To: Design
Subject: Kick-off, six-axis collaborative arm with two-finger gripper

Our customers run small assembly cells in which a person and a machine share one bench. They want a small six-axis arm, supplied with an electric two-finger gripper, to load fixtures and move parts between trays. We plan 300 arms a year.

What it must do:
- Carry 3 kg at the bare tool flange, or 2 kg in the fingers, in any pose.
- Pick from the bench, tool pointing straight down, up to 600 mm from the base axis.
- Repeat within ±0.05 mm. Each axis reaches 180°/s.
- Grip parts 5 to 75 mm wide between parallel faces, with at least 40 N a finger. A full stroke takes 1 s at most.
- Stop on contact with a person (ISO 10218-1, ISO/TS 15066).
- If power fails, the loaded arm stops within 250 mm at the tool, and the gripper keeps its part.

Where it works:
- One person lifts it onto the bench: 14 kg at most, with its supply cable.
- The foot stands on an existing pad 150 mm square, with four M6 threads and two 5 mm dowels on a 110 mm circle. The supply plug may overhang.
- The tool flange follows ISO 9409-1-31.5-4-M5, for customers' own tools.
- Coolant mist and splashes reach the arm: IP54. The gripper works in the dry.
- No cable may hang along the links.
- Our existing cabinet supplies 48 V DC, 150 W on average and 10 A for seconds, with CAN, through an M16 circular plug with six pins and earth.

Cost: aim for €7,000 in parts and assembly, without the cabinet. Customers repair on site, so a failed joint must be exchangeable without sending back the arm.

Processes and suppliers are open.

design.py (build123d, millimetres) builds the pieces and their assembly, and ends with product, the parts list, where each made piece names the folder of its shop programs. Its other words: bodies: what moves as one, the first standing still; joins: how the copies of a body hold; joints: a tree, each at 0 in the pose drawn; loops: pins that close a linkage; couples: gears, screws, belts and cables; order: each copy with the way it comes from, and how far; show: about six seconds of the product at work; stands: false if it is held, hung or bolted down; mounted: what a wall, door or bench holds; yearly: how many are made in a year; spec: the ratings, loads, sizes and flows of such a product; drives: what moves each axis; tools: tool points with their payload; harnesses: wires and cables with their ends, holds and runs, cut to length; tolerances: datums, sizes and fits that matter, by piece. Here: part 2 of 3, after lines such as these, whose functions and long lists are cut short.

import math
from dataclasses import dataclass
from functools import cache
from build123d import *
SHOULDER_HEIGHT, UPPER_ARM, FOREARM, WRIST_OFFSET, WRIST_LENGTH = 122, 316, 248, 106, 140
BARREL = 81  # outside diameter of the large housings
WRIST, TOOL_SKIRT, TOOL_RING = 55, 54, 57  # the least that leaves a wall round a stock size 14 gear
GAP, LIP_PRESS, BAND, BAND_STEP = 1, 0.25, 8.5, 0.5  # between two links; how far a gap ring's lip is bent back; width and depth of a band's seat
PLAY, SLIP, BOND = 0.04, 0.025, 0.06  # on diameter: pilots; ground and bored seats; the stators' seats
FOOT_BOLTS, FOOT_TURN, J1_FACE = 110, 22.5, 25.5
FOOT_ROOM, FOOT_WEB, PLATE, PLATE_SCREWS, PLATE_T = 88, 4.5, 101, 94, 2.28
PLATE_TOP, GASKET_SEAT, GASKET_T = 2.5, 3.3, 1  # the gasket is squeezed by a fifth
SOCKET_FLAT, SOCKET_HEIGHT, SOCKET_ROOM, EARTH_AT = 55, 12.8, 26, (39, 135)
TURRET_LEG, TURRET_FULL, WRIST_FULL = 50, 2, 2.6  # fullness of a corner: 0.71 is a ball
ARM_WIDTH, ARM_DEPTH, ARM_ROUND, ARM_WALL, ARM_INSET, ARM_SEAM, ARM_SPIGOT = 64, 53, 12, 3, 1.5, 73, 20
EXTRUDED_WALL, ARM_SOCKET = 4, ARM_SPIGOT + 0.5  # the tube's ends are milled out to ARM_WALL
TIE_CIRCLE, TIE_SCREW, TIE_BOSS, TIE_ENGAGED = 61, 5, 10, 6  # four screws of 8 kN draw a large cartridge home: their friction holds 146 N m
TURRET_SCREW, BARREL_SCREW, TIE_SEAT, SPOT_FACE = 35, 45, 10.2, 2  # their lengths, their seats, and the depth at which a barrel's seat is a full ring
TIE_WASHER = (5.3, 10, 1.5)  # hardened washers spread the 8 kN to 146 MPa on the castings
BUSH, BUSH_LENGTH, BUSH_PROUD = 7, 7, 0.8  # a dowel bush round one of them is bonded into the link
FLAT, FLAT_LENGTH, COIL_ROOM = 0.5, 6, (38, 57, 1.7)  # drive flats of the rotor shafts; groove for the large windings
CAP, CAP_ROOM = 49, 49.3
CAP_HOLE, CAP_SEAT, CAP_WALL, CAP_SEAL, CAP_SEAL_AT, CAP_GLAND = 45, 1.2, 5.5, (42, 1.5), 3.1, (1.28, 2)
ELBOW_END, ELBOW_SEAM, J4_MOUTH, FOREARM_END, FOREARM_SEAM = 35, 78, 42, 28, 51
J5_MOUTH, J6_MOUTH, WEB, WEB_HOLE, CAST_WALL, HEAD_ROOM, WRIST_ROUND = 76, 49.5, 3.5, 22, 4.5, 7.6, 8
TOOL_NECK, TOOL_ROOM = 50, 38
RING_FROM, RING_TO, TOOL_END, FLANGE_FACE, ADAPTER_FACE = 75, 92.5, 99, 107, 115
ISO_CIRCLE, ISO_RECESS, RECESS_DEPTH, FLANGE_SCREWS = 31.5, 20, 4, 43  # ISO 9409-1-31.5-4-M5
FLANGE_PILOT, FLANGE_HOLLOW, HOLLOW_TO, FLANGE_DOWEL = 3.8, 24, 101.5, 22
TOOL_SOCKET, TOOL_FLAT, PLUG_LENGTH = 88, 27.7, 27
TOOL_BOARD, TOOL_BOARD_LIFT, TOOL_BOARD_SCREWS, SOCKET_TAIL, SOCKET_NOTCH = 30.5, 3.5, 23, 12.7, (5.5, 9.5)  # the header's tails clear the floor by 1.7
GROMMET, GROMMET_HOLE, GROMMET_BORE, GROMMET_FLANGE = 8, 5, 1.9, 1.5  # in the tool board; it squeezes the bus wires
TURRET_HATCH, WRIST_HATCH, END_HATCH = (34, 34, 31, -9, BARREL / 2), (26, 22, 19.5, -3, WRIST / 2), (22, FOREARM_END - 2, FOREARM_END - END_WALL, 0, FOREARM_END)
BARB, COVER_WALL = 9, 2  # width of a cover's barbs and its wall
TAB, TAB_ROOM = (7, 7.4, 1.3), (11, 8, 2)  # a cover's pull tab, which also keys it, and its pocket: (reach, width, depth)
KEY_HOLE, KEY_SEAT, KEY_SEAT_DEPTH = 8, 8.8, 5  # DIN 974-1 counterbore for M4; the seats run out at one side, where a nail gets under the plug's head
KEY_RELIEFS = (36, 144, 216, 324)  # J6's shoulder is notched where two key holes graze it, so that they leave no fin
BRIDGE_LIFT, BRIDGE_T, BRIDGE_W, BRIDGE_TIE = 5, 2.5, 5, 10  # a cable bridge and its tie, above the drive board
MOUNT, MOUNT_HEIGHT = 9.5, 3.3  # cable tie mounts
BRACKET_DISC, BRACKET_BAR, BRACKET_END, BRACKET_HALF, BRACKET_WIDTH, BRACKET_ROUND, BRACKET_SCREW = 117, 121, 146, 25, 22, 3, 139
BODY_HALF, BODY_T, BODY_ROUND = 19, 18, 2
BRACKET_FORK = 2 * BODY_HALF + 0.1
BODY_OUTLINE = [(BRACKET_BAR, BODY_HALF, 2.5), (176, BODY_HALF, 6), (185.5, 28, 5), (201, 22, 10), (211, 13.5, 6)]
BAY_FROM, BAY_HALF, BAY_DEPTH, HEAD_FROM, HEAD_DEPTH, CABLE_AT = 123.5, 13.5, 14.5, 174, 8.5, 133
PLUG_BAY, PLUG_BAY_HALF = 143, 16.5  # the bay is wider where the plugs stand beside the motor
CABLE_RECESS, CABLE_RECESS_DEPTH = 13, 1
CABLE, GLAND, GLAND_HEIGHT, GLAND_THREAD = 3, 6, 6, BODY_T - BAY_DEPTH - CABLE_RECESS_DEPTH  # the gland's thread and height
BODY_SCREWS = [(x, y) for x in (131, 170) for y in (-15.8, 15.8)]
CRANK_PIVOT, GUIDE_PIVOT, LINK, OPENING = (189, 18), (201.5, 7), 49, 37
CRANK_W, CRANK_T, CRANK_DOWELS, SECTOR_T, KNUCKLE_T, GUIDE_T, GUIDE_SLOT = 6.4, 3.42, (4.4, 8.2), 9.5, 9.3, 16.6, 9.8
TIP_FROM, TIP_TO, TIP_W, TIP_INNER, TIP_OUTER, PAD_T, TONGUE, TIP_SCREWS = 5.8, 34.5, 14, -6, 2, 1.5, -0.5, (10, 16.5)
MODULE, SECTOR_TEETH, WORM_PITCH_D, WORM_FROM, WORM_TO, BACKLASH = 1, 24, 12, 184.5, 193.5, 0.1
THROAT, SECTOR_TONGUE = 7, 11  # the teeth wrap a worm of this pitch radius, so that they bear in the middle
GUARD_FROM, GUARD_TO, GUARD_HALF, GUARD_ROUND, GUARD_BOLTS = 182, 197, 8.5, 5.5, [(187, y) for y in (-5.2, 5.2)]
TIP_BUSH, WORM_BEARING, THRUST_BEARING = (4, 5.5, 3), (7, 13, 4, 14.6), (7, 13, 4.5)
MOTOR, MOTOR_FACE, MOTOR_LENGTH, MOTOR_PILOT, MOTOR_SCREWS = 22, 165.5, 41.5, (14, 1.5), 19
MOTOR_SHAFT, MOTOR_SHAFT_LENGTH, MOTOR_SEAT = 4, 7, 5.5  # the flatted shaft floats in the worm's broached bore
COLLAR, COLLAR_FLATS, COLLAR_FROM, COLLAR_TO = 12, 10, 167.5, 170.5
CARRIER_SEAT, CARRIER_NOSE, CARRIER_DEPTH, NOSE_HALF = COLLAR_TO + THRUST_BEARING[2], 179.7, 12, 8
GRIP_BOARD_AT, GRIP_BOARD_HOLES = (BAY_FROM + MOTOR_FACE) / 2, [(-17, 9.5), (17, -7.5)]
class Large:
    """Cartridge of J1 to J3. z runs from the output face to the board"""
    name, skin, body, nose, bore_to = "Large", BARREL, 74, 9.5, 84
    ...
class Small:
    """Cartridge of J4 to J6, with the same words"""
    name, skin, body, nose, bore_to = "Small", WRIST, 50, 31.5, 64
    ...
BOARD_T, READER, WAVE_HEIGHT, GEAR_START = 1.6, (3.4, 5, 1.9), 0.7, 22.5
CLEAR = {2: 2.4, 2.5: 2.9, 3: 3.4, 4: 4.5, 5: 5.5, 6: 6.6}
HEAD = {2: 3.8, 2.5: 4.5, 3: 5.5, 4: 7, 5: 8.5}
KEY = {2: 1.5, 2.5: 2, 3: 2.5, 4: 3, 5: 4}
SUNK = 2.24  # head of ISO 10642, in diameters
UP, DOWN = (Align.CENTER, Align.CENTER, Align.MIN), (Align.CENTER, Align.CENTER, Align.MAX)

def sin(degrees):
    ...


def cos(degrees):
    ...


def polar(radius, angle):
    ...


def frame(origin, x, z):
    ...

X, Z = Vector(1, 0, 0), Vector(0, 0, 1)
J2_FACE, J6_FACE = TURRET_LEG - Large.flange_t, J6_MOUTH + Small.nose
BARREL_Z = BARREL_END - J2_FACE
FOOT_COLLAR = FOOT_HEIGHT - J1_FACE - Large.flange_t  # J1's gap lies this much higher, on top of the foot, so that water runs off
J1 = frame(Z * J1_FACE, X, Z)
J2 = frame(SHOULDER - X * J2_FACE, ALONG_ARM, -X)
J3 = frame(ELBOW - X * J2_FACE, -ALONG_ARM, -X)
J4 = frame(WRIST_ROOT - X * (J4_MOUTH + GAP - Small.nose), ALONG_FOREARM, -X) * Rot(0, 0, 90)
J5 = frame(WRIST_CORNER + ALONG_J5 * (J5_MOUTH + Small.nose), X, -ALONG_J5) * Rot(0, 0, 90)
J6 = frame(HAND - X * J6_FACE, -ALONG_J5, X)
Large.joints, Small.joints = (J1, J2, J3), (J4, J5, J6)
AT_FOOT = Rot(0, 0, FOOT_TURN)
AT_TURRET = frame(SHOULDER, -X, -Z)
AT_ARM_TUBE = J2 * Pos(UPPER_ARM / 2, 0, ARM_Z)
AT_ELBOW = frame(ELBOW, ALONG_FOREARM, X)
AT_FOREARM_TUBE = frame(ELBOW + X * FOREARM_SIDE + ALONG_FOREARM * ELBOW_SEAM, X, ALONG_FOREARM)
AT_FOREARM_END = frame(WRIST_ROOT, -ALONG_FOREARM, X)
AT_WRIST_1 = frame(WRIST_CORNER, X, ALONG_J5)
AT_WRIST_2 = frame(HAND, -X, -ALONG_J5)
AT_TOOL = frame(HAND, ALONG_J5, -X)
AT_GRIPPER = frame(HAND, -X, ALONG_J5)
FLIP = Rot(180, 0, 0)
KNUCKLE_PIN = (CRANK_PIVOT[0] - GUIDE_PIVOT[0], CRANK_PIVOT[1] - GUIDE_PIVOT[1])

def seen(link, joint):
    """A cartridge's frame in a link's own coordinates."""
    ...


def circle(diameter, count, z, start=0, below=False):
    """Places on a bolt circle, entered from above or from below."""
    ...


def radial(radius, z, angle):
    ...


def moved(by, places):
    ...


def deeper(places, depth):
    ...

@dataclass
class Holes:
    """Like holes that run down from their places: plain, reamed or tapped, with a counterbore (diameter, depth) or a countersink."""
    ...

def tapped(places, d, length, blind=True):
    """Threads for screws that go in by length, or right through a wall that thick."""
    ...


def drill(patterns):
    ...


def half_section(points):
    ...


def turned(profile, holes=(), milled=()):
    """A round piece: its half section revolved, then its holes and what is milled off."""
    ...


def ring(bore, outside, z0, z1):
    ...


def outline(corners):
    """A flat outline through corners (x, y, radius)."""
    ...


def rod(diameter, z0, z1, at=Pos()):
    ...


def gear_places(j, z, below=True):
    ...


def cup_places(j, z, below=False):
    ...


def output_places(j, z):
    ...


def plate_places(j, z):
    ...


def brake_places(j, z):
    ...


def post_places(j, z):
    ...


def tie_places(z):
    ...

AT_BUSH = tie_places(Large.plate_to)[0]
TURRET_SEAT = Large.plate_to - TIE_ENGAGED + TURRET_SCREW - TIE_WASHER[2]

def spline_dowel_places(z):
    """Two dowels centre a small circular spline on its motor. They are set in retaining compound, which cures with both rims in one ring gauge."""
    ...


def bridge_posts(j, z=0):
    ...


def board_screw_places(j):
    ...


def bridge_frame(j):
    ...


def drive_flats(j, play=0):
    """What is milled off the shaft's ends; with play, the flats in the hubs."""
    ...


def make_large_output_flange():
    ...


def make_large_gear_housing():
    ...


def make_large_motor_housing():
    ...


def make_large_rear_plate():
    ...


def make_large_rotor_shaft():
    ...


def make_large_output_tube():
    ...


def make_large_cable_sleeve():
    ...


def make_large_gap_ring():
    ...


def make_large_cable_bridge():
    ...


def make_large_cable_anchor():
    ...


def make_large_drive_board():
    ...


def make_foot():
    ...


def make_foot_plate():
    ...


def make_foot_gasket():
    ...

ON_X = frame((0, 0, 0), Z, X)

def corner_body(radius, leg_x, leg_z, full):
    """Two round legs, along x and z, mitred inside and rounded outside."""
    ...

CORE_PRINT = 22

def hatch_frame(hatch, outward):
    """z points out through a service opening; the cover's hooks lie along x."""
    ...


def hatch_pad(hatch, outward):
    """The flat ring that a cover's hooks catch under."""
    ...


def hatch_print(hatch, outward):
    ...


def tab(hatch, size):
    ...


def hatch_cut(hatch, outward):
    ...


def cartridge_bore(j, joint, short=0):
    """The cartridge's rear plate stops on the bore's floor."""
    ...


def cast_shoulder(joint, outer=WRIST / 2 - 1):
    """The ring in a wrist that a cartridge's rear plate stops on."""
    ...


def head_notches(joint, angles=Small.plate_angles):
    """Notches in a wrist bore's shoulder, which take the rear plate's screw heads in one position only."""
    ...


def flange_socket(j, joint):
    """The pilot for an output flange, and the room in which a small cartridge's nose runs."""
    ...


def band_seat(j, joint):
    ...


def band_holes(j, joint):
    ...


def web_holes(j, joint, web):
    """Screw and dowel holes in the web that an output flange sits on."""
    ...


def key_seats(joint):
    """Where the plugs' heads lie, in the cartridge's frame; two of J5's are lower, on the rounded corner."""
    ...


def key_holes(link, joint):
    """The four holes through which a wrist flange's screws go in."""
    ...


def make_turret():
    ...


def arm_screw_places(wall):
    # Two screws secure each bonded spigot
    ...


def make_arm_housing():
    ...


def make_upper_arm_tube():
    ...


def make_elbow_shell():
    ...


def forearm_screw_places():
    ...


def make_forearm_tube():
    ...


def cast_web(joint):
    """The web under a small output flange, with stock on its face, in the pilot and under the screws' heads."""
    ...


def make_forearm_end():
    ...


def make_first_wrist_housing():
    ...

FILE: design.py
@cache
def second_wrist_skin():
    return corner_body(WRIST / 2, J6_MOUTH, WRIST_LENGTH - J5_MOUTH - GAP, WRIST_FULL)


@cache
def second_wrist_core():
    with BuildPart() as core:
        add(corner_body(WRIST / 2 - CAST_WALL, J6_MOUTH + CORE_PRINT, WRIST_LENGTH - J5_MOUTH + CORE_PRINT, WRIST_FULL))
        add([hatch_pad(WRIST_HATCH, -X), cast_web(seen(AT_WRIST_2, J5)), cast_shoulder(seen(AT_WRIST_2, J6), seen(AT_WRIST_2, J5).position.Z + 1)], mode=Mode.SUBTRACT)
        add(hatch_print(WRIST_HATCH, -X))
    return core.part


def second_wrist_holes():
    joint = seen(AT_WRIST_2, J5)
    return [*web_holes(Small, joint, WEB + 1.5), *key_holes(AT_WRIST_2, J5), *band_holes(Small, seen(AT_WRIST_2, J6))]


def make_second_wrist_housing():
    j5, j6 = seen(AT_WRIST_2, J5), seen(AT_WRIST_2, J6)
    with BuildPart() as housing:
        add(second_wrist_skin())
        for cut in (second_wrist_core(), flange_socket(Small, j5), cartridge_bore(Small, j6), band_seat(Small, j6), hatch_cut(WRIST_HATCH, -X)):
            add(cut, mode=Mode.SUBTRACT)
        drill([head_notches(j6), head_notches(j6, KEY_RELIEFS), *second_wrist_holes()])
    return housing.part


# ---- Caps and covers

def cap_profile():
    """z = 0 is the barrel's end face. The greased O-ring in the skirt is squeezed 15 % in the bored hole: it seals, and holds the cap with about 45 N."""
    skirt, floor, upper, lower = CAP_HOLE / 2 - 0.15, CAP_HOLE / 2 - CAP_GLAND[0], CAP_GLAND[1] / 2 - CAP_SEAL_AT, -CAP_GLAND[1] / 2 - CAP_SEAL_AT
    return [(0, 0.6), (0, -CAP_SEAT), (floor - 1.15, -CAP_SEAT, 0.3), (floor - 1, lower - 1.1, 0.3), (skirt, lower - 1.1, 0.5), (skirt, lower), (floor, lower), (floor, upper), (skirt, upper),
            (skirt, -CAP_SEAT), (CAP / 2, -CAP_SEAT), (CAP / 2 - 0.05, 0), (CAP / 2 - 0.7, 0.6)]


def make_barrel_cap():
    return turned(cap_profile())


def hatch_cover(hatch, skin, inside):
    # A flush silicone cover whose skirt is squeezed 0.3 in its hole and has two barbs; it is peeled off by its tab. z points outward
    hole, seat, under = hatch[:3]
    r = hole / 2 + 0.3
    hook = half_section([(r - COVER_WALL, under - 2), (r - 0.6, under - 2), (r + 0.5, under - 0.6), (r + 0.5, under - 0.05), (r, under - 0.05), (r, seat + 9), (r - COVER_WALL, seat + 9)])
    with BuildPart() as cover:
        add([rod(hole + 3.6, seat, seat + 9), tab(hatch, TAB)])
        add(inside & rod(hole - 1, seat - 1, seat + 9), mode=Mode.SUBTRACT)
        revolve(Rot(0, 0, 60) * hook, Axis.Z)
        with Locations((0, 0, under + 0.3)), PolarLocations(BARB / 2, 2, 90):
            Box(hole, 2 * hole, 3, align=(Align.MIN, Align.CENTER, Align.MAX), mode=Mode.SUBTRACT)
        add(skin, mode=Mode.INTERSECT)
    return cover.part


def corner_skin(hatch, diameter, full, wall):
    return hatch_frame(hatch, -X).inverse() * corner_body(diameter / 2 - wall, diameter, diameter, full)


def corner_cover(hatch, diameter, full):
    return hatch_cover(hatch, *[corner_skin(hatch, diameter, full, wall) for wall in (0, COVER_WALL)])


def make_turret_cover():
    return corner_cover(TURRET_HATCH, BARREL, TURRET_FULL)


def make_wrist_cover():
    return corner_cover(WRIST_HATCH, WRIST, WRIST_FULL)


def make_forearm_cover():
    return hatch_cover(END_HATCH, rod(WRIST, 0, FOREARM_END), rod(WRIST, 0, FOREARM_END - COVER_WALL))


# ---- Tool end; z runs along J6 from J5

def tool_housing_profile():
    start, nose, floor = J6_MOUTH + GAP, Small.body / 2, J6_FACE + WEB
    return [(nose + 0.5, start, 0.4), (TOOL_SKIRT / 2, start, 0.2), (TOOL_SKIRT / 2, RING_FROM), (TOOL_RING / 2, RING_FROM, 0.6), (TOOL_RING / 2, RING_TO, 0.4),
            (TOOL_NECK / 2, RING_TO), (TOOL_NECK / 2, TOOL_END, 0.3), (TOOL_ROOM / 2, TOOL_END, 0.3), (TOOL_ROOM / 2, floor), (5.5, floor, 0.5), (5.5, J6_FACE),
            (nose, J6_FACE), (nose, J6_FACE - 3), (nose + 0.5, J6_FACE - 4)]


def tool_housing_holes():
    return [*web_holes(Small, seen(AT_TOOL, J6), WEB),
            tapped(circle(FLANGE_SCREWS, 4, TOOL_END, 22.5) + circle(FLANGE_SCREWS, 4, TOOL_END, 67.5), 2.5, 4.8),
            Holes([Pos(0, FLANGE_DOWEL, TOOL_END)], 2.98, 5, blind=True, ream=True),
            tapped(circle(TOOL_BOARD_SCREWS, 2, J6_FACE + WEB), 2, WEB, False),
            tapped([radial(TOOL_FLAT, TOOL_SOCKET, 270)], 7, TOOL_FLAT - TOOL_ROOM / 2 + 0.5, False)]  # M7 x 0.5 of a size 00 push-pull socket


def make_tool_housing():
    with BuildPart() as housing:
        revolve(half_section(tool_housing_profile()), Axis.Z)
        with Locations(*circle(Small.out_circle, Small.out_count, J6_FACE + WEB, 45)):
            Cylinder(HEAD_ROOM / 2, TOOL_END - J6_FACE, align=UP, mode=Mode.SUBTRACT)
        with Locations((0, -TOOL_FLAT, RING_FROM)):
            Box(20, 5, RING_TO - RING_FROM, align=(Align.CENTER, Align.MAX, Align.MIN), mode=Mode.SUBTRACT)
        drill(tool_housing_holes())
    return housing.part


def tool_flange_profile():
    pilot, back = (TOOL_ROOM - PLAY) / 2, TOOL_END - FLANGE_PILOT
    return [(0, HOLLOW_TO), (FLANGE_HOLLOW / 2, HOLLOW_TO), (FLANGE_HOLLOW / 2, back), (pilot, back, 0.3), (pilot, TOOL_END), (TOOL_NECK / 2, TOOL_END, 0.3), (TOOL_NECK / 2, FLANGE_FACE, 0.3),
            (ISO_RECESS / 2, FLANGE_FACE, 0.4), (ISO_RECESS / 2, FLANGE_FACE - RECESS_DEPTH), (0, FLANGE_FACE - RECESS_DEPTH)]


def flange_screw_places():
    return circle(FLANGE_SCREWS, 8, FLANGE_FACE, 22.5)


def tool_flange_holes():
    thick = FLANGE_FACE - TOOL_END
    return [Holes(flange_screw_places(), CLEAR[2.5], thick, bore=(4.9, 2.8)), tapped(circle(ISO_CIRCLE, 4, FLANGE_FACE, 45), 5, 7.2),
            Holes([Pos(0, -ISO_CIRCLE / 2, FLANGE_FACE)], 5, 6, blind=True, ream=True), Holes([Pos(0, FLANGE_DOWEL, FLANGE_FACE)], 3.03, thick, ream=True)]


def make_tool_flange():
    return turned(tool_flange_profile(), tool_flange_holes())


def adapter_profile():
    pilot = (ISO_RECESS - PLAY) / 2
    return [(0, FLANGE_FACE - 3), (pilot, FLANGE_FACE - 3, 0.4), (pilot, FLANGE_FACE), (TOOL_NECK / 2, FLANGE_FACE, 0.3), (TOOL_NECK / 2, ADAPTER_FACE), (0, ADAPTER_FACE)]


BRACKET_BOLTS = [(u, v) for u in (-5.5, 5.5) for v in (-5, 5)]  # two dowels on the flange's bolt circle locate the bracket and take its torque


def adapter_holes():
    thick = ADAPTER_FACE - FLANGE_FACE
    return [Holes(circle(ISO_CIRCLE, 4, ADAPTER_FACE, 45), CLEAR[5], thick, bore=(9, 5.2)), Holes(circle(ISO_CIRCLE, 2, ADAPTER_FACE, 90), 4.98, thick, ream=True),
            tapped([Pos(v, u, ADAPTER_FACE) for u, v in BRACKET_BOLTS], 4, 6)]


def make_gripper_adapter():
    return turned(adapter_profile(), adapter_holes())


def tool_board_outline():
    width, floor = SOCKET_NOTCH
    with BuildSketch(mode=Mode.PRIVATE) as sketch:
        Circle(TOOL_BOARD / 2)
        Circle(GROMMET_HOLE / 2, mode=Mode.SUBTRACT)
        with Locations((0, -floor - 8)):
            SlotOverall(16, width, rotation=90, mode=Mode.SUBTRACT)
        with Locations(*circle(Small.out_circle, Small.out_count, 0, 45)):
            Circle(HEAD_ROOM / 2, mode=Mode.SUBTRACT)
    return sketch.sketch.face()


def make_tool_board():
    with BuildPart() as board:
        extrude(tool_board_outline(), BOARD_T)
        drill([Holes(circle(TOOL_BOARD_SCREWS, 2, BOARD_T), 2.2, BOARD_T)])
    return board.part


# ---- Gripper

def bracket_screw_places(y):
    return [frame((BRACKET_SCREW, side * y, z), X, (0, side, 0)) for side in (1, -1) for z in (5.5, -5.5)]


def bracket_holes():
    return [Holes([frame((BRACKET_BAR, u, v), Z, X) for u, v in BRACKET_BOLTS], CLEAR[4], BRACKET_BAR - ADAPTER_FACE, sink=SUNK * 4),
            Holes([frame((BRACKET_BAR, side * ISO_CIRCLE / 2, 0), Z, X) for side in (1, -1)], 5.03, BRACKET_BAR - ADAPTER_FACE, ream=True),
            Holes(bracket_screw_places(BRACKET_HALF), CLEAR[3], BRACKET_HALF - BODY_HALF, sink=SUNK * 3)]


def make_gripper_bracket():
    with BuildPart() as bracket:
        with Locations((ADAPTER_FACE, 0, 0)):
            Box(BRACKET_END - ADAPTER_FACE, 2 * BRACKET_HALF, BRACKET_WIDTH, align=(Align.MIN, Align.CENTER, Align.CENTER))
        fillet(bracket.edges().filter_by(Axis.Y).group_by(Axis.X)[-1], BRACKET_ROUND)
        with BuildSketch(Plane.YZ.offset(ADAPTER_FACE)):
            Circle(TOOL_NECK / 2 - 0.01)
        extrude(amount=BRACKET_DISC - ADAPTER_FACE)
        with Locations((BRACKET_BAR, 0, 0)):
            Box(40, BRACKET_FORK, 40, align=(Align.MIN, Align.CENTER, Align.CENTER), mode=Mode.SUBTRACT)
        drill(bracket_holes())
    return bracket.part


def body_outline():
    return outline([(x, -y, r) for x, y, r in BODY_OUTLINE] + BODY_OUTLINE[::-1])


def both_sides(half):
    return outline([(x, -y, r) for x, y, r in half] + half[::-1])


def bay_outline(inset=0):
    rear, step, front, narrow, wide = BAY_FROM + inset, PLUG_BAY + inset, MOTOR_FACE - inset, BAY_HALF - inset, PLUG_BAY_HALF - inset
    return both_sides([(rear, narrow, 2.9), (step, narrow, 0), (step, wide, 2.9), (front, wide, 2.9)])


def seat_outline():
    return both_sides([(MOTOR_FACE - 10, BAY_HALF, 3), (HEAD_FROM + 4, BAY_HALF, 3)])


def channel_outline():
    """The guard's channel is cut in one set-up with the carrier's seat and the pivots' holes."""
    return both_sides([(HEAD_FROM - 5, GUARD_HALF, 3), (GUARD_TO + 0.3, GUARD_HALF, GUARD_ROUND)])


def recess_outline():
    return both_sides([(CABLE_AT + side * CABLE_RECESS / 2, CABLE_RECESS / 2, 2) for side in (-1, 1)])


def pivot_places(z, pivots=(CRANK_PIVOT, GUIDE_PIVOT)):
    return [Pos(x, side * y, z) for x, y in pivots for side in (1, -1)]


CARRIER_BOLTS = [(170, y) for y in (-10.2, 10.2)]


def body_holes(front):
    """Each half lies with its joint face on z = 0 and its outside below."""
    shared = [tapped([p for p in bracket_screw_places(BODY_HALF) if p.position.Z < 0], 3, BODY_HALF - BAY_HALF, False)]
    if front:
        return [Holes(pivot_places(-HEAD_DEPTH), 3.03, 4.5, blind=True, ream=True), Holes([p * FLIP for p in pivot_places(-BODY_T, [GUIDE_PIVOT])], 2, BODY_T - HEAD_DEPTH - 4.5),
                tapped([Pos(x, y) for x, y in BODY_SCREWS], 2, 5), tapped([Pos(CABLE_AT, 0, -BAY_DEPTH)], GLAND, GLAND_THREAD, False), *shared]
    return [Holes(pivot_places(-HEAD_DEPTH), 2.98, BODY_T - HEAD_DEPTH, ream=True), Holes([Pos(x, y, -BODY_T) * FLIP for x, y in BODY_SCREWS], CLEAR[2], BODY_T, bore=(4.2, 3)),
            Holes([Pos(x, y, -BODY_T) * FLIP for x, y in CARRIER_BOLTS + GUARD_BOLTS], 3.2, BODY_T - CARRIER_DEPTH, sink=SUNK * 3),
            tapped([Pos(GRIP_BOARD_AT + x, y, -BAY_DEPTH) for x, y in GRIP_BOARD_HOLES], 2, BODY_T - BAY_DEPTH, False), *shared]


def body_half(front):
    with BuildPart() as half:
        extrude(body_outline(), -BODY_T)
        fillet(half.edges().group_by(Axis.Z)[0], BODY_ROUND)
        for pocket, depth in ((bay_outline(), BAY_DEPTH), (seat_outline(), CARRIER_DEPTH), (channel_outline(), CARRIER_DEPTH)):
            extrude(pocket, -depth, mode=Mode.SUBTRACT)
        if front:
            extrude(Pos(0, 0, -BODY_T) * recess_outline(), CABLE_RECESS_DEPTH, mode=Mode.SUBTRACT)
        with Locations((HEAD_FROM, 0, 0)):
            Box(50, 70, HEAD_DEPTH, align=(Align.MIN, Align.CENTER, Align.MAX), mode=Mode.SUBTRACT)
        drill(body_holes(front))
    return half.part


def make_gripper_front():
    return body_half(True)


def make_gripper_back():
    return body_half(False)


def carrier_outline():
    return both_sides([(MOTOR_FACE, BAY_HALF - 0.03, 0), (HEAD_FROM, BAY_HALF - 0.03, 0), (HEAD_FROM, NOSE_HALF, 3.3), (CARRIER_NOSE, NOSE_HALF, 0)])


def motor_screw_places(x):
    return [frame((x, 0, side * MOTOR_SCREWS / 2), Z, X) for side in (1, -1)]


def carrier_holes():
    return [Holes([frame((MOTOR_FACE, 0, 0), Z, -X)], 8, CARRIER_NOSE - MOTOR_FACE), Holes(motor_screw_places(CARRIER_NOSE), 2.2, CARRIER_NOSE - MOTOR_FACE),
            tapped([Pos(x, y, -CARRIER_DEPTH) * FLIP for x, y in CARRIER_BOLTS], 3, 6)]


# (diameter, depth) of the carrier's bores: the motor's pilot and the thrust bearing from behind, the ball bearing from the nose
PILOT_BORE, THRUST_BORE, BEARING_BORE = (MOTOR_PILOT[0], CARRIER_SEAT - 2 - MOTOR_FACE), (THRUST_BEARING[1] + 0.2, CARRIER_SEAT - MOTOR_FACE), (WORM_BEARING[1], 3.4)


def make_worm_carrier():
    with BuildPart() as carrier:
        extrude(Pos(0, 0, -CARRIER_DEPTH) * carrier_outline(), 2 * CARRIER_DEPTH - 0.2)
        for d, depth in (PILOT_BORE, THRUST_BORE):
            add(rod(d, MOTOR_FACE, MOTOR_FACE + depth, ON_X), mode=Mode.SUBTRACT)
        add(rod(BEARING_BORE[0], CARRIER_NOSE - BEARING_BORE[1], CARRIER_NOSE, ON_X), mode=Mode.SUBTRACT)
        drill(carrier_holes())
    return carrier.part


LEAD, FLANK_SLOPE = math.pi * MODULE, sin(20) / cos(20)
LEAD_ANGLE = math.degrees(math.atan(MODULE / WORM_PITCH_D))
WORM_TIP, WORM_ROOT = WORM_PITCH_D / 2 + MODULE, WORM_PITCH_D / 2 - 1.25 * MODULE
WORM_JOURNAL, TIP_JOURNAL, WORM_SHOULDER = WORM_BEARING[0] - 0.01, TIP_BUSH[0] - 0.02, CARRIER_NOSE + 0.8
GROOVE_FLOOR = LEAD / 2 - 2.5 * MODULE * FLANK_SLOPE


def worm_profile(stock=0):
    """The lead of 4.8 degrees locks from a friction of 0.08. It runs in a bearing at either end, so that one finger alone may take the whole grip."""
    journal, tip, screwed, neck = WORM_JOURNAL / 2 + stock, TIP_JOURNAL / 2 + stock, WORM_JOURNAL / 2 - 0.02, 4.3
    return [(0, COLLAR_FROM), (screwed, COLLAR_FROM, 0.3), (screwed, COLLAR_TO + 0.3), (journal, COLLAR_TO + 0.5), (journal, WORM_SHOULDER), (neck, WORM_SHOULDER), (neck, WORM_FROM, 0.4),
            (WORM_TIP, WORM_FROM), (WORM_TIP, WORM_TO, 0.5), (tip, WORM_TO, 0.3), (tip, GUARD_TO, 0.3 + stock), (0, GUARD_TO)]


def shaft_section(play=0):
    with BuildSketch(mode=Mode.PRIVATE) as sketch:
        Circle((MOTOR_SHAFT + play) / 2)
        with Locations(((MOTOR_SHAFT + play) / 2 - FLAT, 0)):
            Rectangle(2, MOTOR_SHAFT, align=(Align.MIN, Align.CENTER), mode=Mode.SUBTRACT)
    return sketch.sketch.face()


def worm_holes():
    """The broach's pilot hole, with room for its chips."""
    return [Holes([Pos(-FLAT / 2, 0, COLLAR_FROM) * FLIP], MOTOR_SHAFT - FLAT, MOTOR_SEAT + 2, blind=True)]


def make_worm():
    top = WORM_TIP + 0.2
    wide = GROOVE_FLOOR / 2 + (top - WORM_ROOT) * FLANK_SLOPE
    groove = half_section([(WORM_ROOT, -GROOVE_FLOOR / 2), (top, -wide), (top, wide), (WORM_ROOT, GROOVE_FLOOR / 2)])
    turn = Solid.sweep(groove, Wire([Edge.make_helix(LEAD, LEAD, WORM_ROOT)]), is_frenet=True)
    with BuildPart() as worm:
        revolve(Rot(0, 0, 90) * half_section(worm_profile()), Axis.Z)
        for k in range(-2, 2):
            add(Pos(0, 0, CRANK_PIVOT[0] + k * LEAD) * turn, mode=Mode.SUBTRACT)
        drill(worm_holes())
        extrude(Pos(0, 0, COLLAR_FROM) * shaft_section(PLAY), MOTOR_SEAT, mode=Mode.SUBTRACT)
    return worm.part


def collar_profile():
    """A nut, M7 x 0.5, that hands the grip's thrust (370 N, 670 at peak) to the thrust bearing. It is run up until the end play is gone, and set with thread lock."""
    return [(0, COLLAR_FROM), (COLLAR / 2, COLLAR_FROM), (COLLAR / 2, COLLAR_TO, 0.3), (0, COLLAR_TO)]


def collar_holes():
    return [tapped([Pos(0, 0, COLLAR_TO)], WORM_BEARING[0], COLLAR_TO - COLLAR_FROM, False)]


def make_worm_collar():
    flat = Pos(COLLAR_FLATS / 2, -COLLAR / 2, COLLAR_FROM) * Solid.make_box(2, COLLAR, COLLAR_TO - COLLAR_FROM)
    return turned(collar_profile(), collar_holes(), [flat, Rot(0, 0, 180) * flat])


SECTOR_R = MODULE * SECTOR_TEETH / 2
GUARD_BORE, GUARD_WINDOW = (2 * WORM_TIP + 0.8, GUARD_TO - TIP_BUSH[2] - GUARD_FROM), (SECTOR_T + 0.8, CRANK_PIVOT[1] - SECTOR_R - MODULE - 0.4)


def guard_outline():
    return both_sides([(GUARD_FROM, GUARD_HALF - 0.05, 0), (GUARD_TO, GUARD_HALF - 0.05, GUARD_ROUND)])


def guard_holes():
    return [Holes([frame((GUARD_TO - TIP_BUSH[2], 0, 0), Z, -X)], TIP_BUSH[1], TIP_BUSH[2], ream=True),
            tapped([Pos(x, y, -CARRIER_DEPTH) * FLIP for x, y in GUARD_BOLTS], 3, CARRIER_DEPTH - GUARD_WINDOW[0] / 2, False)]


def make_worm_guard():
    """It carries the bush for the worm's tip, and keeps the grease in and chips out; the sectors close its sides."""
    with BuildPart() as guard:
        extrude(Pos(0, 0, -CARRIER_DEPTH) * guard_outline(), 2 * CARRIER_DEPTH - 0.2)
        add(rod(GUARD_BORE[0], GUARD_FROM, GUARD_FROM + GUARD_BORE[1], ON_X), mode=Mode.SUBTRACT)
        with Locations(*pivot_places(0, [CRANK_PIVOT])):
            Box(30, 2 * (CRANK_PIVOT[1] - GUARD_WINDOW[1]), GUARD_WINDOW[0], mode=Mode.SUBTRACT)
        drill(guard_holes())
    return guard.part


def sector_outline(upper):
    """The blank: a sector at the tip radius from the first gap to the last, and a tongue between the crank plates."""
    tip, foot, w, (first, *_, last) = SECTOR_R + MODULE, SECTOR_R - 2 * MODULE, CRANK_W / 2, sector_gaps(upper)
    with BuildSketch(mode=Mode.PRIVATE) as sketch:
        with BuildLine():
            ThreePointArc(polar(tip, first), polar(tip, 240), polar(tip, last))
            Polyline(polar(tip, last), polar(foot, last), (6, -w - 3), (9, -w), (SECTOR_TONGUE, -w), (SECTOR_TONGUE, w), (-3, w), polar(foot, first), polar(tip, first))
        make_face()
    return sketch.sketch.face()


def sector_holes():
    return [Holes([Pos(0, 0, SECTOR_T / 2)], 3.03, SECTOR_T, ream=True), Holes([Pos(x, 0, SECTOR_T / 2) for x in CRANK_DOWELS], 2.48, SECTOR_T, ream=True)]


def sector_gaps(upper):
    """The angles of the tooth gaps from the line of the dowels: the worm's groove lies a quarter lead to either side."""
    return [270 - OPENING + 360 * (k + (0.75 if upper else 0.25)) / SECTOR_TEETH for k in range(-3, 4)]


def gap_flank(z, side, count=5):
    """One flank of the gap on the x axis, z from the middle of the face, from its root outward. Toward the faces the worm's thread is thinner and less deep."""
    reach, top = math.hypot(THROAT, z), SECTOR_R + 1.3 * MODULE
    root, base = SECTOR_R + THROAT - math.sqrt((THROAT + 1.25 * MODULE) ** 2 - z * z), SECTOR_R / math.hypot(1, FLANK_SLOPE * THROAT / reach)
    involute = lambda r: math.sqrt(max(r * r / base ** 2 - 1, 0)) - math.acos(min(base / r, 1))
    half = lambda r: (LEAD / 4 + BACKLASH / 2 - (reach - THROAT) * FLANK_SLOPE) / SECTOR_R + involute(r) - involute(SECTOR_R)
    twist = MODULE / 2 * math.atan(2 * z / WORM_PITCH_D) / SECTOR_R
    return [Vector(*polar(r, math.degrees(twist + side * half(r))), z) for r in (root + (top - root) * k / count for k in range(count + 1))]


def gap_section(z):
    left, right = gap_flank(z, 1), gap_flank(z, -1)
    flanks = [Edge.make_spline(flank, parameters=list(range(len(flank)))) for flank in (right, left[::-1])]
    return Wire([flanks[0], Edge.make_line(right[-1], left[-1]), flanks[1], Edge.make_line(left[0], right[0])])


def sector(upper):
    """Throated teeth of bronze, which touch the worm along lines of 6.5: 420 MPa at the rated grip on one tooth, 300 on two."""
    cut = Solid.make_loft([gap_section((SECTOR_T + 0.5) * k / 6) for k in range(-3, 4)])
    with BuildPart() as wheel:
        extrude(sector_outline(upper), SECTOR_T / 2, both=True)
        add([Rot(0, 0, angle) * cut for angle in sector_gaps(upper)], mode=Mode.SUBTRACT)
        drill(sector_holes())
    return wheel.part


def make_upper_worm_sector():
    return sector(True)


def make_lower_worm_sector():
    return sector(False)


def crank_holes():
    return [Holes([Pos(0, 0, CRANK_T)], 3.03, CRANK_T, ream=True), Holes([Pos(LINK, 0, CRANK_T)], 2.98, CRANK_T, ream=True),
            Holes([Pos(x, 0, CRANK_T) for x in CRANK_DOWELS], 2.48, CRANK_T, ream=True)]

def make_crank_plate():
    with BuildPart() as plate:
        with BuildSketch(Pos(LINK / 2, 0)):
            SlotCenterToCenter(LINK, CRANK_W)
        extrude(amount=CRANK_T)
        drill(crank_holes())
    return plate.part


GUIDE_FLOOR, GUIDE_FORK, GUIDE_ROOT, GUIDE_BACK = -2.6, LINK - 11, 3, 7.5
GUIDE_HEEL = [(-2.5, GUIDE_BACK, 0.3), (-2.9, 3.9, 3), (-4.6, 2, 3)]  # the open stop: its flat meets the worm guard just past the full opening
GUIDE_RELIEF = (24, GUARD_WINDOW[0], GUIDE_ROOT)  # the channel is wider round the pivot, where the sector's teeth swing in


def guide_outline():
    return outline([(-4.6, -4, 3), (5, -6.9, 4), (LINK - 10, -6.9, 2), (LINK - 7, -4.6, 3), (LINK + 4.6, -4.6, 4.5), (LINK + 4.6, 4.2, 4.2), (LINK - 8, GUIDE_BACK, 4), *GUIDE_HEEL])


def guide_holes():
    return [Holes([Pos(0, 0, GUIDE_T / 2)], 3.03, GUIDE_T, ream=True), Holes([Pos(LINK, 0, GUIDE_T / 2)], 2.98, GUIDE_T, ream=True)]


def make_guide_link():
    with BuildPart() as link:
        extrude(guide_outline(), GUIDE_T / 2, both=True)
        with Locations((-10, GUIDE_FLOOR)):
            Box(LINK + 20, 20, GUIDE_SLOT, align=(Align.MIN, Align.MIN, Align.CENTER), mode=Mode.SUBTRACT)
        with BuildSketch(Plane.XZ), Locations((GUIDE_FORK + 15, 0)):
            RectangleRounded(30, GUIDE_SLOT, GUIDE_ROOT)
        extrude(amount=10, both=True, mode=Mode.SUBTRACT)
        with BuildSketch(Plane.XZ.offset(-GUIDE_BACK)):
            RectangleRounded(*GUIDE_RELIEF)
        extrude(amount=GUIDE_BACK - GUIDE_FLOOR, mode=Mode.SUBTRACT)
        drill(guide_holes())
    return link.part


def knuckle_outline():
    x, y = KNUCKLE_PIN
    return outline([(-1, TIP_INNER + 0.2, 6), (20, TIP_INNER + 0.2, 0), (20, TONGUE, 0), (5.2, TONGUE, 1.7), (2.5, 4, 4), (x - 0.5, y + 4.2, 3), (x - 4.4, y, 3)])


def knuckle_holes():
    return [Holes([Pos(0, 0, KNUCKLE_T / 2), Pos(*KNUCKLE_PIN, KNUCKLE_T / 2)], 3.03, KNUCKLE_T, ream=True),
            tapped(tip_screw_places(TONGUE), 2.5, TONGUE - TIP_INNER, False)]


def tip_screw_places(y):
    return [frame((x, y, 0), X, (0, 1, 0)) for x in TIP_SCREWS]


def make_knuckle():
    with BuildPart() as knuckle:
        extrude(knuckle_outline(), KNUCKLE_T / 2, both=True)
        drill(knuckle_holes())
    return knuckle.part


ON_TIP = frame((0, TIP_INNER, 0), X, (0, -1, 0))  # z = 0 is the face that the pad lies on


def tip_outline():
    return outline([(TIP_FROM, -TIP_W / 2, 0), (TIP_TO, -TIP_W / 2, 4), (TIP_TO, TIP_W / 2, 4), (TIP_FROM, TIP_W / 2, 0)])


def tongue_outline():
    half = KNUCKLE_T / 2 + 0.05
    return outline([(0, -half, 2.1), (22.2, -half, 2.1), (22.2, half, 2.1), (0, half, 2.1)])


def tip_holes():
    return [Holes(moved(ON_TIP.inverse(), tip_screw_places(TIP_OUTER)), 2.7, TIP_OUTER - TONGUE, sink=SUNK * 2.5)]


def make_finger_tip():
    with BuildPart() as tip:
        extrude(tip_outline(), TIP_INNER - TIP_OUTER)
        extrude(tongue_outline(), TIP_INNER - TONGUE, mode=Mode.SUBTRACT)
        drill(tip_holes())
    return tip.part


def make_finger_pad():
    with BuildPart() as pad:
        extrude(tip_outline(), PAD_T)
    return pad.part


def gripper_board_outline():
    return Pos(-GRIP_BOARD_AT, 0) * bay_outline(0.5)


def gripper_sheet_holes(thickness):
    return [Holes([Pos(x, y, thickness) for x, y in GRIP_BOARD_HOLES], 2.2, thickness)]


def gripper_sheet(thickness):
    with BuildPart() as sheet:
        extrude(gripper_board_outline(), thickness)
        drill(gripper_sheet_holes(thickness))
    return sheet.part


def make_gripper_board():
    return gripper_sheet(1)


def make_thermal_pad():
    return gripper_sheet(0.5)


# ---- Bought parts, drawn simply to their sizes

def make_screw(d, length, sunk=False):
    """ISO 4762, or ISO 10642 if sunk."""
    top = 0 if sunk else d
    head = [(d / 2, (1 - SUNK) * d / 2), (SUNK * d / 2, 0)] if sunk else [(d / 2, 0), (HEAD[d] / 2, 0), (HEAD[d] / 2, d, 0.1 * d)]
    with BuildPart() as screw:
        revolve(half_section([(0, -length), (d / 2, -length, 0.1 * d), *head, (0, top)]), Axis.Z)
        with BuildSketch(Plane.XY.offset(top)):
            RegularPolygon(KEY[d] * (0.4 if sunk else 0.5), 6, major_radius=False)
        extrude(amount=-d * (0.44 if sunk else 0.55), mode=Mode.SUBTRACT)
    return screw.part


def make_pin(d, length):
    return turned([(0, 0), (d / 2, 0, 0.1 * d), (d / 2, length, 0.1 * d), (0, length)])


def make_o_ring(bore, cord):
    with BuildPart() as seal:
        Torus((bore + cord) / 2, cord / 2)
    return seal.part


def make_inner_race(j):
    return turned(ring(j.race_bore, j.race_split - 0.1, j.flange_t, j.race_to), [Holes(cup_places(j, j.race_to), CLEAR[j.cup_screw[0]], j.race_to - j.flange_t)])


def make_outer_race(j):
    """The small ring is wider at its raceway than under the screw heads; its holes leave 1.5 to the rim and 2.3 to the raceway."""
    d, sink, bore, spigot = j.gear_screw[0], j.gear_seat - j.race_from, j.race_split / 2, j.cup_room / 2
    if j is Large:
        return turned(ring(j.race_split, j.gear, j.race_from, j.race_to), [Holes(gear_places(j, j.race_from), d + 0.3, j.race_to - j.race_from, bore=(HEAD[d] + 0.5, sink))])
    front, back = j.flange_t + 0.6, j.race_to + j.race_spigot
    return turned([(bore, front), (spigot, front), *ring(j.cup_room, j.race, j.race_from, j.race_to), (spigot, back), (bore + 1, back), (bore + 1, j.race_to), (bore, j.race_to)],
                  [Holes(gear_places(j, j.race_from), d + 0.2, j.race_to - j.race_from)])


def make_circular_spline(j):
    # The teeth, under 0.5 mm high, are smooth faces here
    width, bore = j.spline_to - j.spline_from, j.pitch + 0.1
    screws = Holes(gear_places(j, j.spline_from), j.gear_screw[0] + 0.5, width)
    if j is Large:
        return turned(ring(bore, j.gear, j.spline_from, j.spline_to), [screws])
    front = j.spline_from - j.spline_spigot
    return turned([(bore / 2, front), (j.cup_room / 2, front), *ring(j.cup_room, j.gear, j.spline_from, j.spline_to)[:3], (bore / 2, j.spline_to)],
                  [screws, Holes(spline_dowel_places(j.spline_from), 2.02, width)])


def make_flexspline(j):
    r, b, low = j.pitch / 2 - 0.1, j.boss / 2, j.race_to
    return turned([(j.race_bore / 2, low), (b, low), (b, low + 0.8), (r - 0.3, low + 0.8, 1.5), (r - 0.3, j.spline_from - 0.5), (r, j.spline_from), (r, j.spline_to - 0.2),
                   (r - 0.8, j.spline_to - 0.2), (r - 0.8, low + 1.3, 1.2), (b, low + 1.3), (b, j.boss_to), (j.race_bore / 2, j.boss_to)],
                  [Holes(cup_places(j, j.boss_to), CLEAR[j.cup_screw[0]], j.boss_to - low)])


def make_wave_generator(j):
    """Its nose holds the front bearing's inner ring against the shaft's shoulder, so that this bearing takes the gear's thrust both ways."""
    r, balls, top, nose = j.pitch / 2 - 0.95, 0.41 * j.pitch, j.spline_to - 0.3, j.bearing[0] / 2 + 0.8
    return turned([(j.seat / 2, j.hub_from), (j.hub / 2, j.hub_from, 0.4), (j.hub / 2, j.spline_from), (r, j.spline_from, 0.5), (r, top), (balls + 1, top), (balls + 1, top - 1.5),
                   (balls - 1, top - 1.5), (balls - 1, top), (nose, top), (nose, j.front_bearing), (j.seat / 2, j.front_bearing)]) + drive_flats(j, PLAY)[0]


def make_lip_seal(j):
    z = j.hub_from + 0.1
    return turned([(j.seat / 2 + 0.02, z), (j.seat / 2 + 0.02, z + 3), (j.tube / 2 + 0.6, z + 3), (j.tube / 2 + 0.6, z + 1.2), (j.tube / 2, z + 0.6), (j.tube / 2, z + 0.3), (j.tube / 2 + 0.5, z)])


def make_stator(j):
    r, bore, z0, z1 = j.stator / 2, j.air_gap / 2, j.stack_from, j.stack_from + j.stack
    with BuildPart() as stator:
        revolve(half_section(ring(j.air_gap, j.stator, z0, z1)), Axis.Z)
        coil = half_section([(bore + 0.3, z0 - j.overhang, 0.8), (r - 1.9, z0 - j.overhang, 0.8), (r - 1.9, z1 + j.overhang, 0.3), (bore + 0.3, z1 + j.overhang, 0.8)])
        for k in range(j.slots):
            revolve(Rot(0, 0, j.lead[1] + 360 * (k - 0.45) / j.slots) * coil, Axis.Z, 0.9 * 360 / j.slots)
    return stator.part


def make_rotor(j):
    return turned(ring(j.rotor_bore, j.air_gap - 1, j.stack_from, j.stack_from + j.stack))


def make_bearing_rings(bore, outside, width, flange=0):
    # Inner and outer ring; balls and seals are drawn with the outer
    wall = 0.16 * (outside - bore)
    rim = [(flange / 2, 0), (flange / 2, 0.8), (outside / 2, 0.8)] if flange else [(outside / 2, 0)]
    track = lambda r, half: [(r, width / 2 + half), (r - 0.35, width / 2 + half), (r - 0.35, width / 2 - half), (r, width / 2 - half)]
    inner, balls = bore / 2 + wall, bore / 2 + wall + 0.02
    return (turned([(bore / 2, 0), (bore / 2, width), (inner, width), *track(inner, 0.7), (inner, 0)]),
            turned([(outside / 2 - wall, 0), *rim, (outside / 2, width), (outside / 2 - wall, width), (outside / 2 - wall, width - 0.3),
                    (balls, width - 0.3), *track(balls, 0.69), (balls, 0.3), (outside / 2 - wall, 0.3)]))


def make_thrust_bearing():
    """Shaft washer and housing washer; the caged balls go with the second."""
    (bore, outside, _), balls, back = THRUST_BEARING, COLLAR_TO + 1.3, CARRIER_SEAT - 1.3
    cage = ring(bore + 1.2, outside - 1.2, balls + 0.01, back)
    seated = ring(bore + 0.2, outside, back, CARRIER_SEAT)
    return turned(ring(bore, outside - 0.2, COLLAR_TO, balls)), turned([*cage[:3], *seated[1:], seated[0], cage[3]])


def make_tip_bush():
    bore, outside, length = TIP_BUSH
    return turned(ring(bore, outside + 0.03, GUARD_TO - length, GUARD_TO))


def make_key_plug():
    """Its sealing bead is drawn free; the hole squeezes it by a ninth."""
    bead, neck, head = KEY_HOLE / 2 + 0.5, KEY_HOLE / 2, KEY_SEAT / 2 - 0.05
    return turned([(0, -3), (bead, -3, 0.7), (bead, -0.5), (neck, 0), (head, 0), (head, 1, 0.4), (0, 1)])


def make_screw_plug():
    """It stops on the screw's head; a pick in its dimple draws it."""
    r = TIE_SEAT / 2 + 0.3
    return turned([(0, 0), (r, 0, 0.5), (r, 2.5, 0.3), (1.3, 2.5), (1.3, 1), (0, 1)])


def make_dowel_bush():
    bore, top = TIE_SCREW / 2 + 0.2, BUSH_LENGTH - BUSH_PROUD
    return turned([(bore, -BUSH_PROUD), (BUSH / 2, -BUSH_PROUD, 0.2), (BUSH / 2, top, 0.4), (bore, top)])


def make_washer(bore, outside, thickness):
    return turned(ring(bore, outside, 0, thickness))


def make_wave_spring(j):
    # A flat ring at its working height
    z = j.rear_bearing + j.bearing[2]
    return turned(ring(j.bearing[1] - 2.6, j.bearing[1] - 0.3, z, z + WAVE_HEIGHT))


def make_brake(j):
    bore, recess, chamber, z = j.seat / 2 + 2.3, j.output_ring / 2 + 2, j.brake_circle / 2 - 1.8, j.plate_to
    d = j.brake_screw[0]
    return turned([(bore, z), (j.brake / 2, z), (j.brake / 2, j.brake_to), (recess, j.brake_to), (recess, j.ring_from - 0.5), (bore, j.ring_from - 0.5),
                   (bore, z + 2.6), (chamber, z + 2.6), (chamber, z + 1), (bore, z + 1)],
                  [Holes(brake_places(j, j.brake_to), CLEAR[d], j.brake_to - z, bore=(HEAD[d] + 0.8, j.brake_to - j.brake_seat)),
                   Holes([Pos(*polar(*j.lead), j.brake_to)], j.lead_hole + 1.5, j.brake_to - z)])


def make_brake_disc(j):
    hub, rim, z = j.seat / 2 + 2, j.brake_circle / 2 - 2.1, j.plate_to
    return turned([(j.seat / 2, z + 0.5), (hub, z + 0.5), (hub, z + 1.1), (rim, z + 1.1), (rim, z + 2.5), (hub, z + 2.5), (hub, j.ring_from - 0.2), (j.seat / 2, j.ring_from - 0.2)]) + drive_flats(j, PLAY)[1]


def make_motor_ring(j):
    bore, wall = j.seat / 2 - 0.28, j.output_ring / 2 + 0.4
    return turned([(bore, j.ring_from), (wall + 1, j.ring_from), (wall + 1, j.brake_to + 0.6), (j.motor_ring / 2, j.brake_to + 0.6), (j.motor_ring / 2, j.ring_to),
                   (wall, j.ring_to), (wall, j.ring_from + 1.3), (bore, j.ring_from + 1.3)])


def make_output_ring(j):
    return turned(ring(j.tube - 0.46, j.output_ring, j.ring_from + 1.8, j.ring_to))


def make_reader():
    with BuildPart() as reader:
        Box(*READER, align=DOWN)
    return reader.part


def standoff_sizes(j, upper):
    """Length, stud and depth of thread, under the board or on it."""
    return (BRIDGE_LIFT, 6, BRIDGE_LIFT - 0.8) if upper else (j.board_z - j.plate_to, j.post_stud, 6)


def make_standoff(j, upper=False):
    length, stud, depth = standoff_sizes(j, upper)
    with BuildPart() as post:
        with BuildSketch():
            RegularPolygon(j.post_screw - 0.25, 6, major_radius=False, rotation=30)
        extrude(amount=length)
        Cylinder(j.post_screw / 2, stud, align=DOWN)
        with Locations((0, 0, length)):
            Hole(j.post_screw / 2, depth)
    return post.part


def make_base_socket():
    """M16 panel connector; z = 0 is the panel."""
    with BuildPart() as socket:
        with BuildSketch():
            RegularPolygon(9, 6, major_radius=False)
        extrude(amount=4)
        Cylinder(8, 10, align=DOWN)
        Cylinder(8, 14, align=UP)
        with BuildSketch(Plane.XY.offset(14)):
            Circle(6.3)
            with Locations((0, 0), *[polar(3.6, 60 * k) for k in range(6)]):
                Circle(0.6, mode=Mode.SUBTRACT)
        extrude(amount=-8, mode=Mode.SUBTRACT)
    return socket.part


def make_tool_socket():
    """Its insulator and solder cups reach into the notch of the tool board."""
    return turned([(0, -SOCKET_TAIL), (1.6, -SOCKET_TAIL), (1.6, -10), (2.5, -10), (2.5, -7), (3.5, -7), (3.5, 0), (4, 0), (4, 1), (2.3, 1), (2.3, -5), (0, -5)])


def make_tool_plug():
    return turned([(0, -4.5), (2.3, -4.5, 0.3), (2.3, 1), (3.4, 1, 0.3), (3.4, 12.5, 0.5), (2.3, 12.5), (2.1, PLUG_LENGTH), (0, PLUG_LENGTH)])


def make_grommet():
    bore, neck, rim, top = GROMMET_BORE / 2, GROMMET_HOLE / 2, GROMMET / 2, BOARD_T + GROMMET_FLANGE
    return turned([(bore, -GROMMET_FLANGE, 0.3), (rim, -GROMMET_FLANGE, 0.5), (rim, 0), (neck, 0), (neck, BOARD_T), (rim, BOARD_T), (rim, top, 0.5), (bore, top, 0.3)])


def make_cable_gland():
    """z = 0 is the floor of the recess in the gripper's face. Its nut squeezes a rubber insert onto the cable's jacket."""
    with BuildPart() as gland:
        revolve(half_section([(0, -GLAND_THREAD), (GLAND / 2, -GLAND_THREAD), (GLAND / 2, 0), (3.6, 0), (3.6, GLAND_HEIGHT, 1.2), (0, GLAND_HEIGHT)]), Axis.Z)
        with BuildSketch():
            RegularPolygon(4, 6, major_radius=False)
        extrude(amount=2)
        Cylinder(CABLE / 2, 3 * GLAND_HEIGHT, mode=Mode.SUBTRACT)
    return gland.part


def make_tie_mount():
    """The bundle lies along x on the bridge."""
    with BuildPart() as mount:
        Box(MOUNT, MOUNT, 1, align=UP)
        fillet(mount.edges().filter_by(Axis.Z), 1)
        Box(6, 3, MOUNT_HEIGHT, align=UP)
        with Locations((0, 0, 1)):
            Box(3, 4, 1.3, align=UP, mode=Mode.SUBTRACT)
    return mount.part


def make_gear_motor():
    """A flat motor, 15 long, and a gear head of two stages, 26.5 long."""
    with BuildPart() as motor:
        add([rod(MOTOR, MOTOR_FACE - MOTOR_LENGTH, MOTOR_FACE, ON_X), rod(MOTOR_PILOT[0] - PLAY, MOTOR_FACE, MOTOR_FACE + MOTOR_PILOT[1], ON_X)])
        add(rod(MOTOR_SHAFT + 0.05, MOTOR_FACE - 5, COLLAR_FROM, ON_X), mode=Mode.SUBTRACT)
        drill([Holes(motor_screw_places(MOTOR_FACE), 2, 4.5, blind=True)])
    return motor.part


def make_motor_shaft():
    with BuildPart() as shaft:
        add(rod(MOTOR_SHAFT, MOTOR_FACE - 4.9, MOTOR_FACE + MOTOR_PILOT[1]))
        extrude(Pos(0, 0, MOTOR_FACE) * shaft_section(), MOTOR_SHAFT_LENGTH)
    return shaft.part


def each(j, places=(Pos(),)):
    """The same places in all three cartridges of a size."""
    return [joint * place for joint in j.joints for place in places]


def mouth_sleeves(j):
    """A second sleeve, turned over, lines the mouth of an output tube that has no anchor."""
    return each(j, [Pos(0, 0, j.ring_to + 0.3) * FLIP])


def copies(places, piece):
    return [place * piece for place in places]


AT_WORM = AT_GRIPPER * ON_X
AT_BASE_SOCKET = AT_FOOT * radial(SOCKET_FLAT, SOCKET_HEIGHT, 0)
AT_EARTH = AT_FOOT * Pos(*polar(*EARTH_AT), J1_FACE - FOOT_WEB) * FLIP
AT_TOOL_SOCKET = AT_TOOL * radial(TOOL_FLAT, TOOL_SOCKET, 270)
AT_GLAND = AT_GRIPPER * Pos(CABLE_AT, 0, BODY_T - CABLE_RECESS_DEPTH)
CAPS = [J2 * Pos(0, 0, BARREL_Z), J3 * Pos(0, 0, BARREL_Z), AT_ELBOW * Pos(0, 0, ELBOW_END)]
MOUNTS = [J2 * Rot(0, 0, -45) * Pos(19, 0) * FLIP, J3 * Rot(0, 0, 45) * Pos(19, 0) * FLIP,
          *(AT_ARM_TUBE * frame((x, EXTRUDED_WALL - ARM_DEPTH / 2, 0), X, (0, 1, 0)) for x in (-56, 56))]
ANCHORS = [J1 * Rot(0, 0, 180 + FOOT_TURN), J4 * Rot(0, 0, -90), J5 * Rot(0, 0, 90)]  # each finger stands on the side away from the bus
AT_WORM_BEARING = AT_WORM * Pos(0, 0, WORM_SHOULDER) * FLIP
KEY_PLUGS = [joint * place for joint in (J4, J5) for place in key_seats(joint)]
TIE_SEATS = moved(J1, tie_places(TURRET_SEAT)) + each(Large, tie_places(BARREL_Z - SPOT_FACE))[4:]
TIE_HEADS = deeper(TIE_SEATS, -TIE_WASHER[2])

if __name__ == "__main__":
    large_rings, small_rings, worm_rings = make_bearing_rings(*Large.bearing), make_bearing_rings(*Small.bearing), make_bearing_rings(*WORM_BEARING)
    thrust_washers = make_thrust_bearing()
    assembly = Compound(children=[
        AT_FOOT * make_foot(),  # Foot-1
        AT_FOOT * Pos(0, 0, GASKET_SEAT) * FLIP * make_foot_gasket(),  # Foot gasket-1
        AT_FOOT * Pos(0, 0, PLATE_TOP) * FLIP * make_foot_plate(),  # Foot plate-1
        *copies(moved(AT_FOOT, circle(PLATE_SCREWS, 4, PLATE_TOP - PLATE_T, 45, True)), make_screw(2.5, 8, True)),  # Foot plate screw
        AT_BASE_SOCKET * make_base_socket(),  # Base socket-1
        AT_EARTH * Pos(0, 0, 0.8) * make_screw(3, 6),  # Earth screw-1
        *copies(moved(J1, output_places(Large, -FOOT_WEB)), make_screw(Large.out_screw, 12)),  # Foot screw
        J1 * Pos(Large.dowel_at, 0, -4) * make_pin(4, 10),  # Foot dowel-1
        AT_TURRET * make_turret(),  # Turret-1
        AT_TURRET * hatch_frame(TURRET_HATCH, -X) * make_turret_cover(),  # Turret cover-1
        *copies(TIE_SEATS, make_washer(*TIE_WASHER)),  # Tie washer
        *copies(TIE_HEADS[:4], make_screw(TIE_SCREW, TURRET_SCREW)),  # Turret screw
        *copies(deeper(TIE_HEADS[:4], -TIE_SCREW), make_screw_plug()),  # Counterbore plug
        *copies((J2, J3), make_arm_housing()),  # Arm housing
        *copies(TIE_HEADS[4:], make_screw(TIE_SCREW, BARREL_SCREW)),  # Barrel screw
        *copies(CAPS, make_barrel_cap()),  # Barrel cap
        *copies(deeper(CAPS, CAP_SEAL_AT), make_o_ring(*CAP_SEAL)),  # Cap O-ring
        AT_ARM_TUBE * make_upper_arm_tube(),  # Upper arm tube-1
        *copies(each(Large, arm_screw_places(0.3))[2:], make_screw(3, 6, True)),  # Arm tube screw
        AT_ELBOW * make_elbow_shell(),  # Elbow shell-1
        AT_FOREARM_TUBE * make_forearm_tube(),  # Forearm tube-1
        AT_FOREARM_END * make_forearm_end(),  # Forearm end-1
        *copies(deeper(forearm_screw_places(), 0.25), make_screw(2.5, 5, True)),  # Forearm screw
        AT_FOREARM_END * make_forearm_cover(),  # Forearm cover-1
        AT_WRIST_1 * make_first_wrist_housing(),  # First wrist housing-1
        AT_WRIST_2 * make_second_wrist_housing(),  # Second wrist housing-1
        *copies((AT_WRIST_1 * hatch_frame(WRIST_HATCH, -Z), AT_WRIST_2 * hatch_frame(WRIST_HATCH, -X)), make_wrist_cover()),  # Wrist cover
        *copies(each(Small, output_places(Small, -WEB)), make_screw(Small.out_screw, 8)),  # Wrist flange screw
        *copies(each(Small, [Pos(Small.dowel_at, 0, -3.2)]), make_pin(Small.dowel, 8)),  # Wrist dowel
        AT_TOOL * Pos(0, FLANGE_DOWEL, TOOL_END - 4.4) * make_pin(3, 8),  # Tool flange dowel-1
        *copies(each(Small, spline_dowel_places(Small.spline_to + 4)), make_pin(2, 8)),  # Spline dowel
        *copies(KEY_PLUGS, make_key_plug()),  # Key hole plug
        *copies(each(Large, [AT_BUSH]), make_dowel_bush()),  # Dowel bush
        *copies(Large.joints, make_large_output_flange()),  # Large output flange
        *copies(Large.joints, make_large_gear_housing()),  # Large gear housing
        *copies(Large.joints, make_large_motor_housing()),  # Large motor housing
        *copies(Large.joints, make_large_rear_plate()),  # Large rear plate
        *copies(Large.joints, make_large_rotor_shaft()),  # Large rotor shaft
        *copies(Large.joints, make_large_output_tube()),  # Large output tube
        *copies([*Large.joints, *mouth_sleeves(Large)[1:]], make_large_cable_sleeve()),  # Large cable sleeve
        ANCHORS[0] * make_large_cable_anchor(),  # Large cable anchor-1
        *copies((J1 * Pos(0, 0, FOOT_COLLAR), J2, J3), make_large_gap_ring()),  # Large gap ring
        *copies(Large.joints, make_inner_race(Large)),  # Large output bearing inner ring
        *copies(Large.joints, make_outer_race(Large)),  # Large output bearing outer ring
        *copies(Large.joints, make_circular_spline(Large)),  # Large circular spline
        *copies(Large.joints, make_flexspline(Large)),  # Large flexspline
        *copies(Large.joints, make_wave_generator(Large)),  # Large wave generator
        *copies(Large.joints, make_lip_seal(Large)),  # Large lip seal
        *copies(Large.joints, make_stator(Large)),  # Large stator
        *copies(Large.joints, make_rotor(Large)),  # Large rotor
        *copies(Large.joints, make_wave_spring(Large)),  # Large wave spring
        *copies(Large.joints, make_brake(Large)),  # Large brake
        *copies(Large.joints, make_brake_disc(Large)),  # Large brake disc
        *copies(Large.joints, make_motor_ring(Large)),  # Large motor encoder ring
        *copies(Large.joints, make_output_ring(Large)),  # Large output encoder ring
        *copies(each(Large, [Pos(0, 0, Large.front_bearing), Pos(0, 0, Large.rear_bearing)]), large_rings[0]),  # Large rotor bearing inner ring
        *copies(each(Large, [Pos(0, 0, Large.front_bearing), Pos(0, 0, Large.rear_bearing)]), large_rings[1]),  # Large rotor bearing outer ring
        *copies(each(Large, [Pos(0, 0, Large.spline_to + 0.4 * Large.oring[1])]), make_o_ring(*Large.oring)),  # Large gear O-ring
        *copies(each(Large, [Pos(0, 0, Large.board_z)]), make_large_drive_board()),  # Large drive board
        *copies(each(Large, post_places(Large, Large.plate_to)), make_standoff(Large)),  # Large standoff
        *copies(each(Large, bridge_posts(Large)), make_standoff(Large, True)),  # Large bridge standoff
        *copies(each(Large, [bridge_frame(Large)]), make_large_cable_bridge()),  # Large cable bridge
        *copies(each(Large, board_screw_places(Large)), make_screw(Large.post_screw, 6)),  # Large board screw
        *copies(each(Large, gear_places(Large, Large.gear_seat)), make_screw(*Large.gear_screw)),  # Large gear screw
        *copies(each(Large, cup_places(Large, Large.boss_to)), make_screw(*Large.cup_screw)),  # Large cup screw
        *copies(each(Large, plate_places(Large, Large.plate_to - Large.plate_sink)), make_screw(*Large.plate_screw)),  # Large plate screw
        *copies(each(Large, brake_places(Large, Large.brake_seat)), make_screw(*Large.brake_screw)),  # Large brake screw
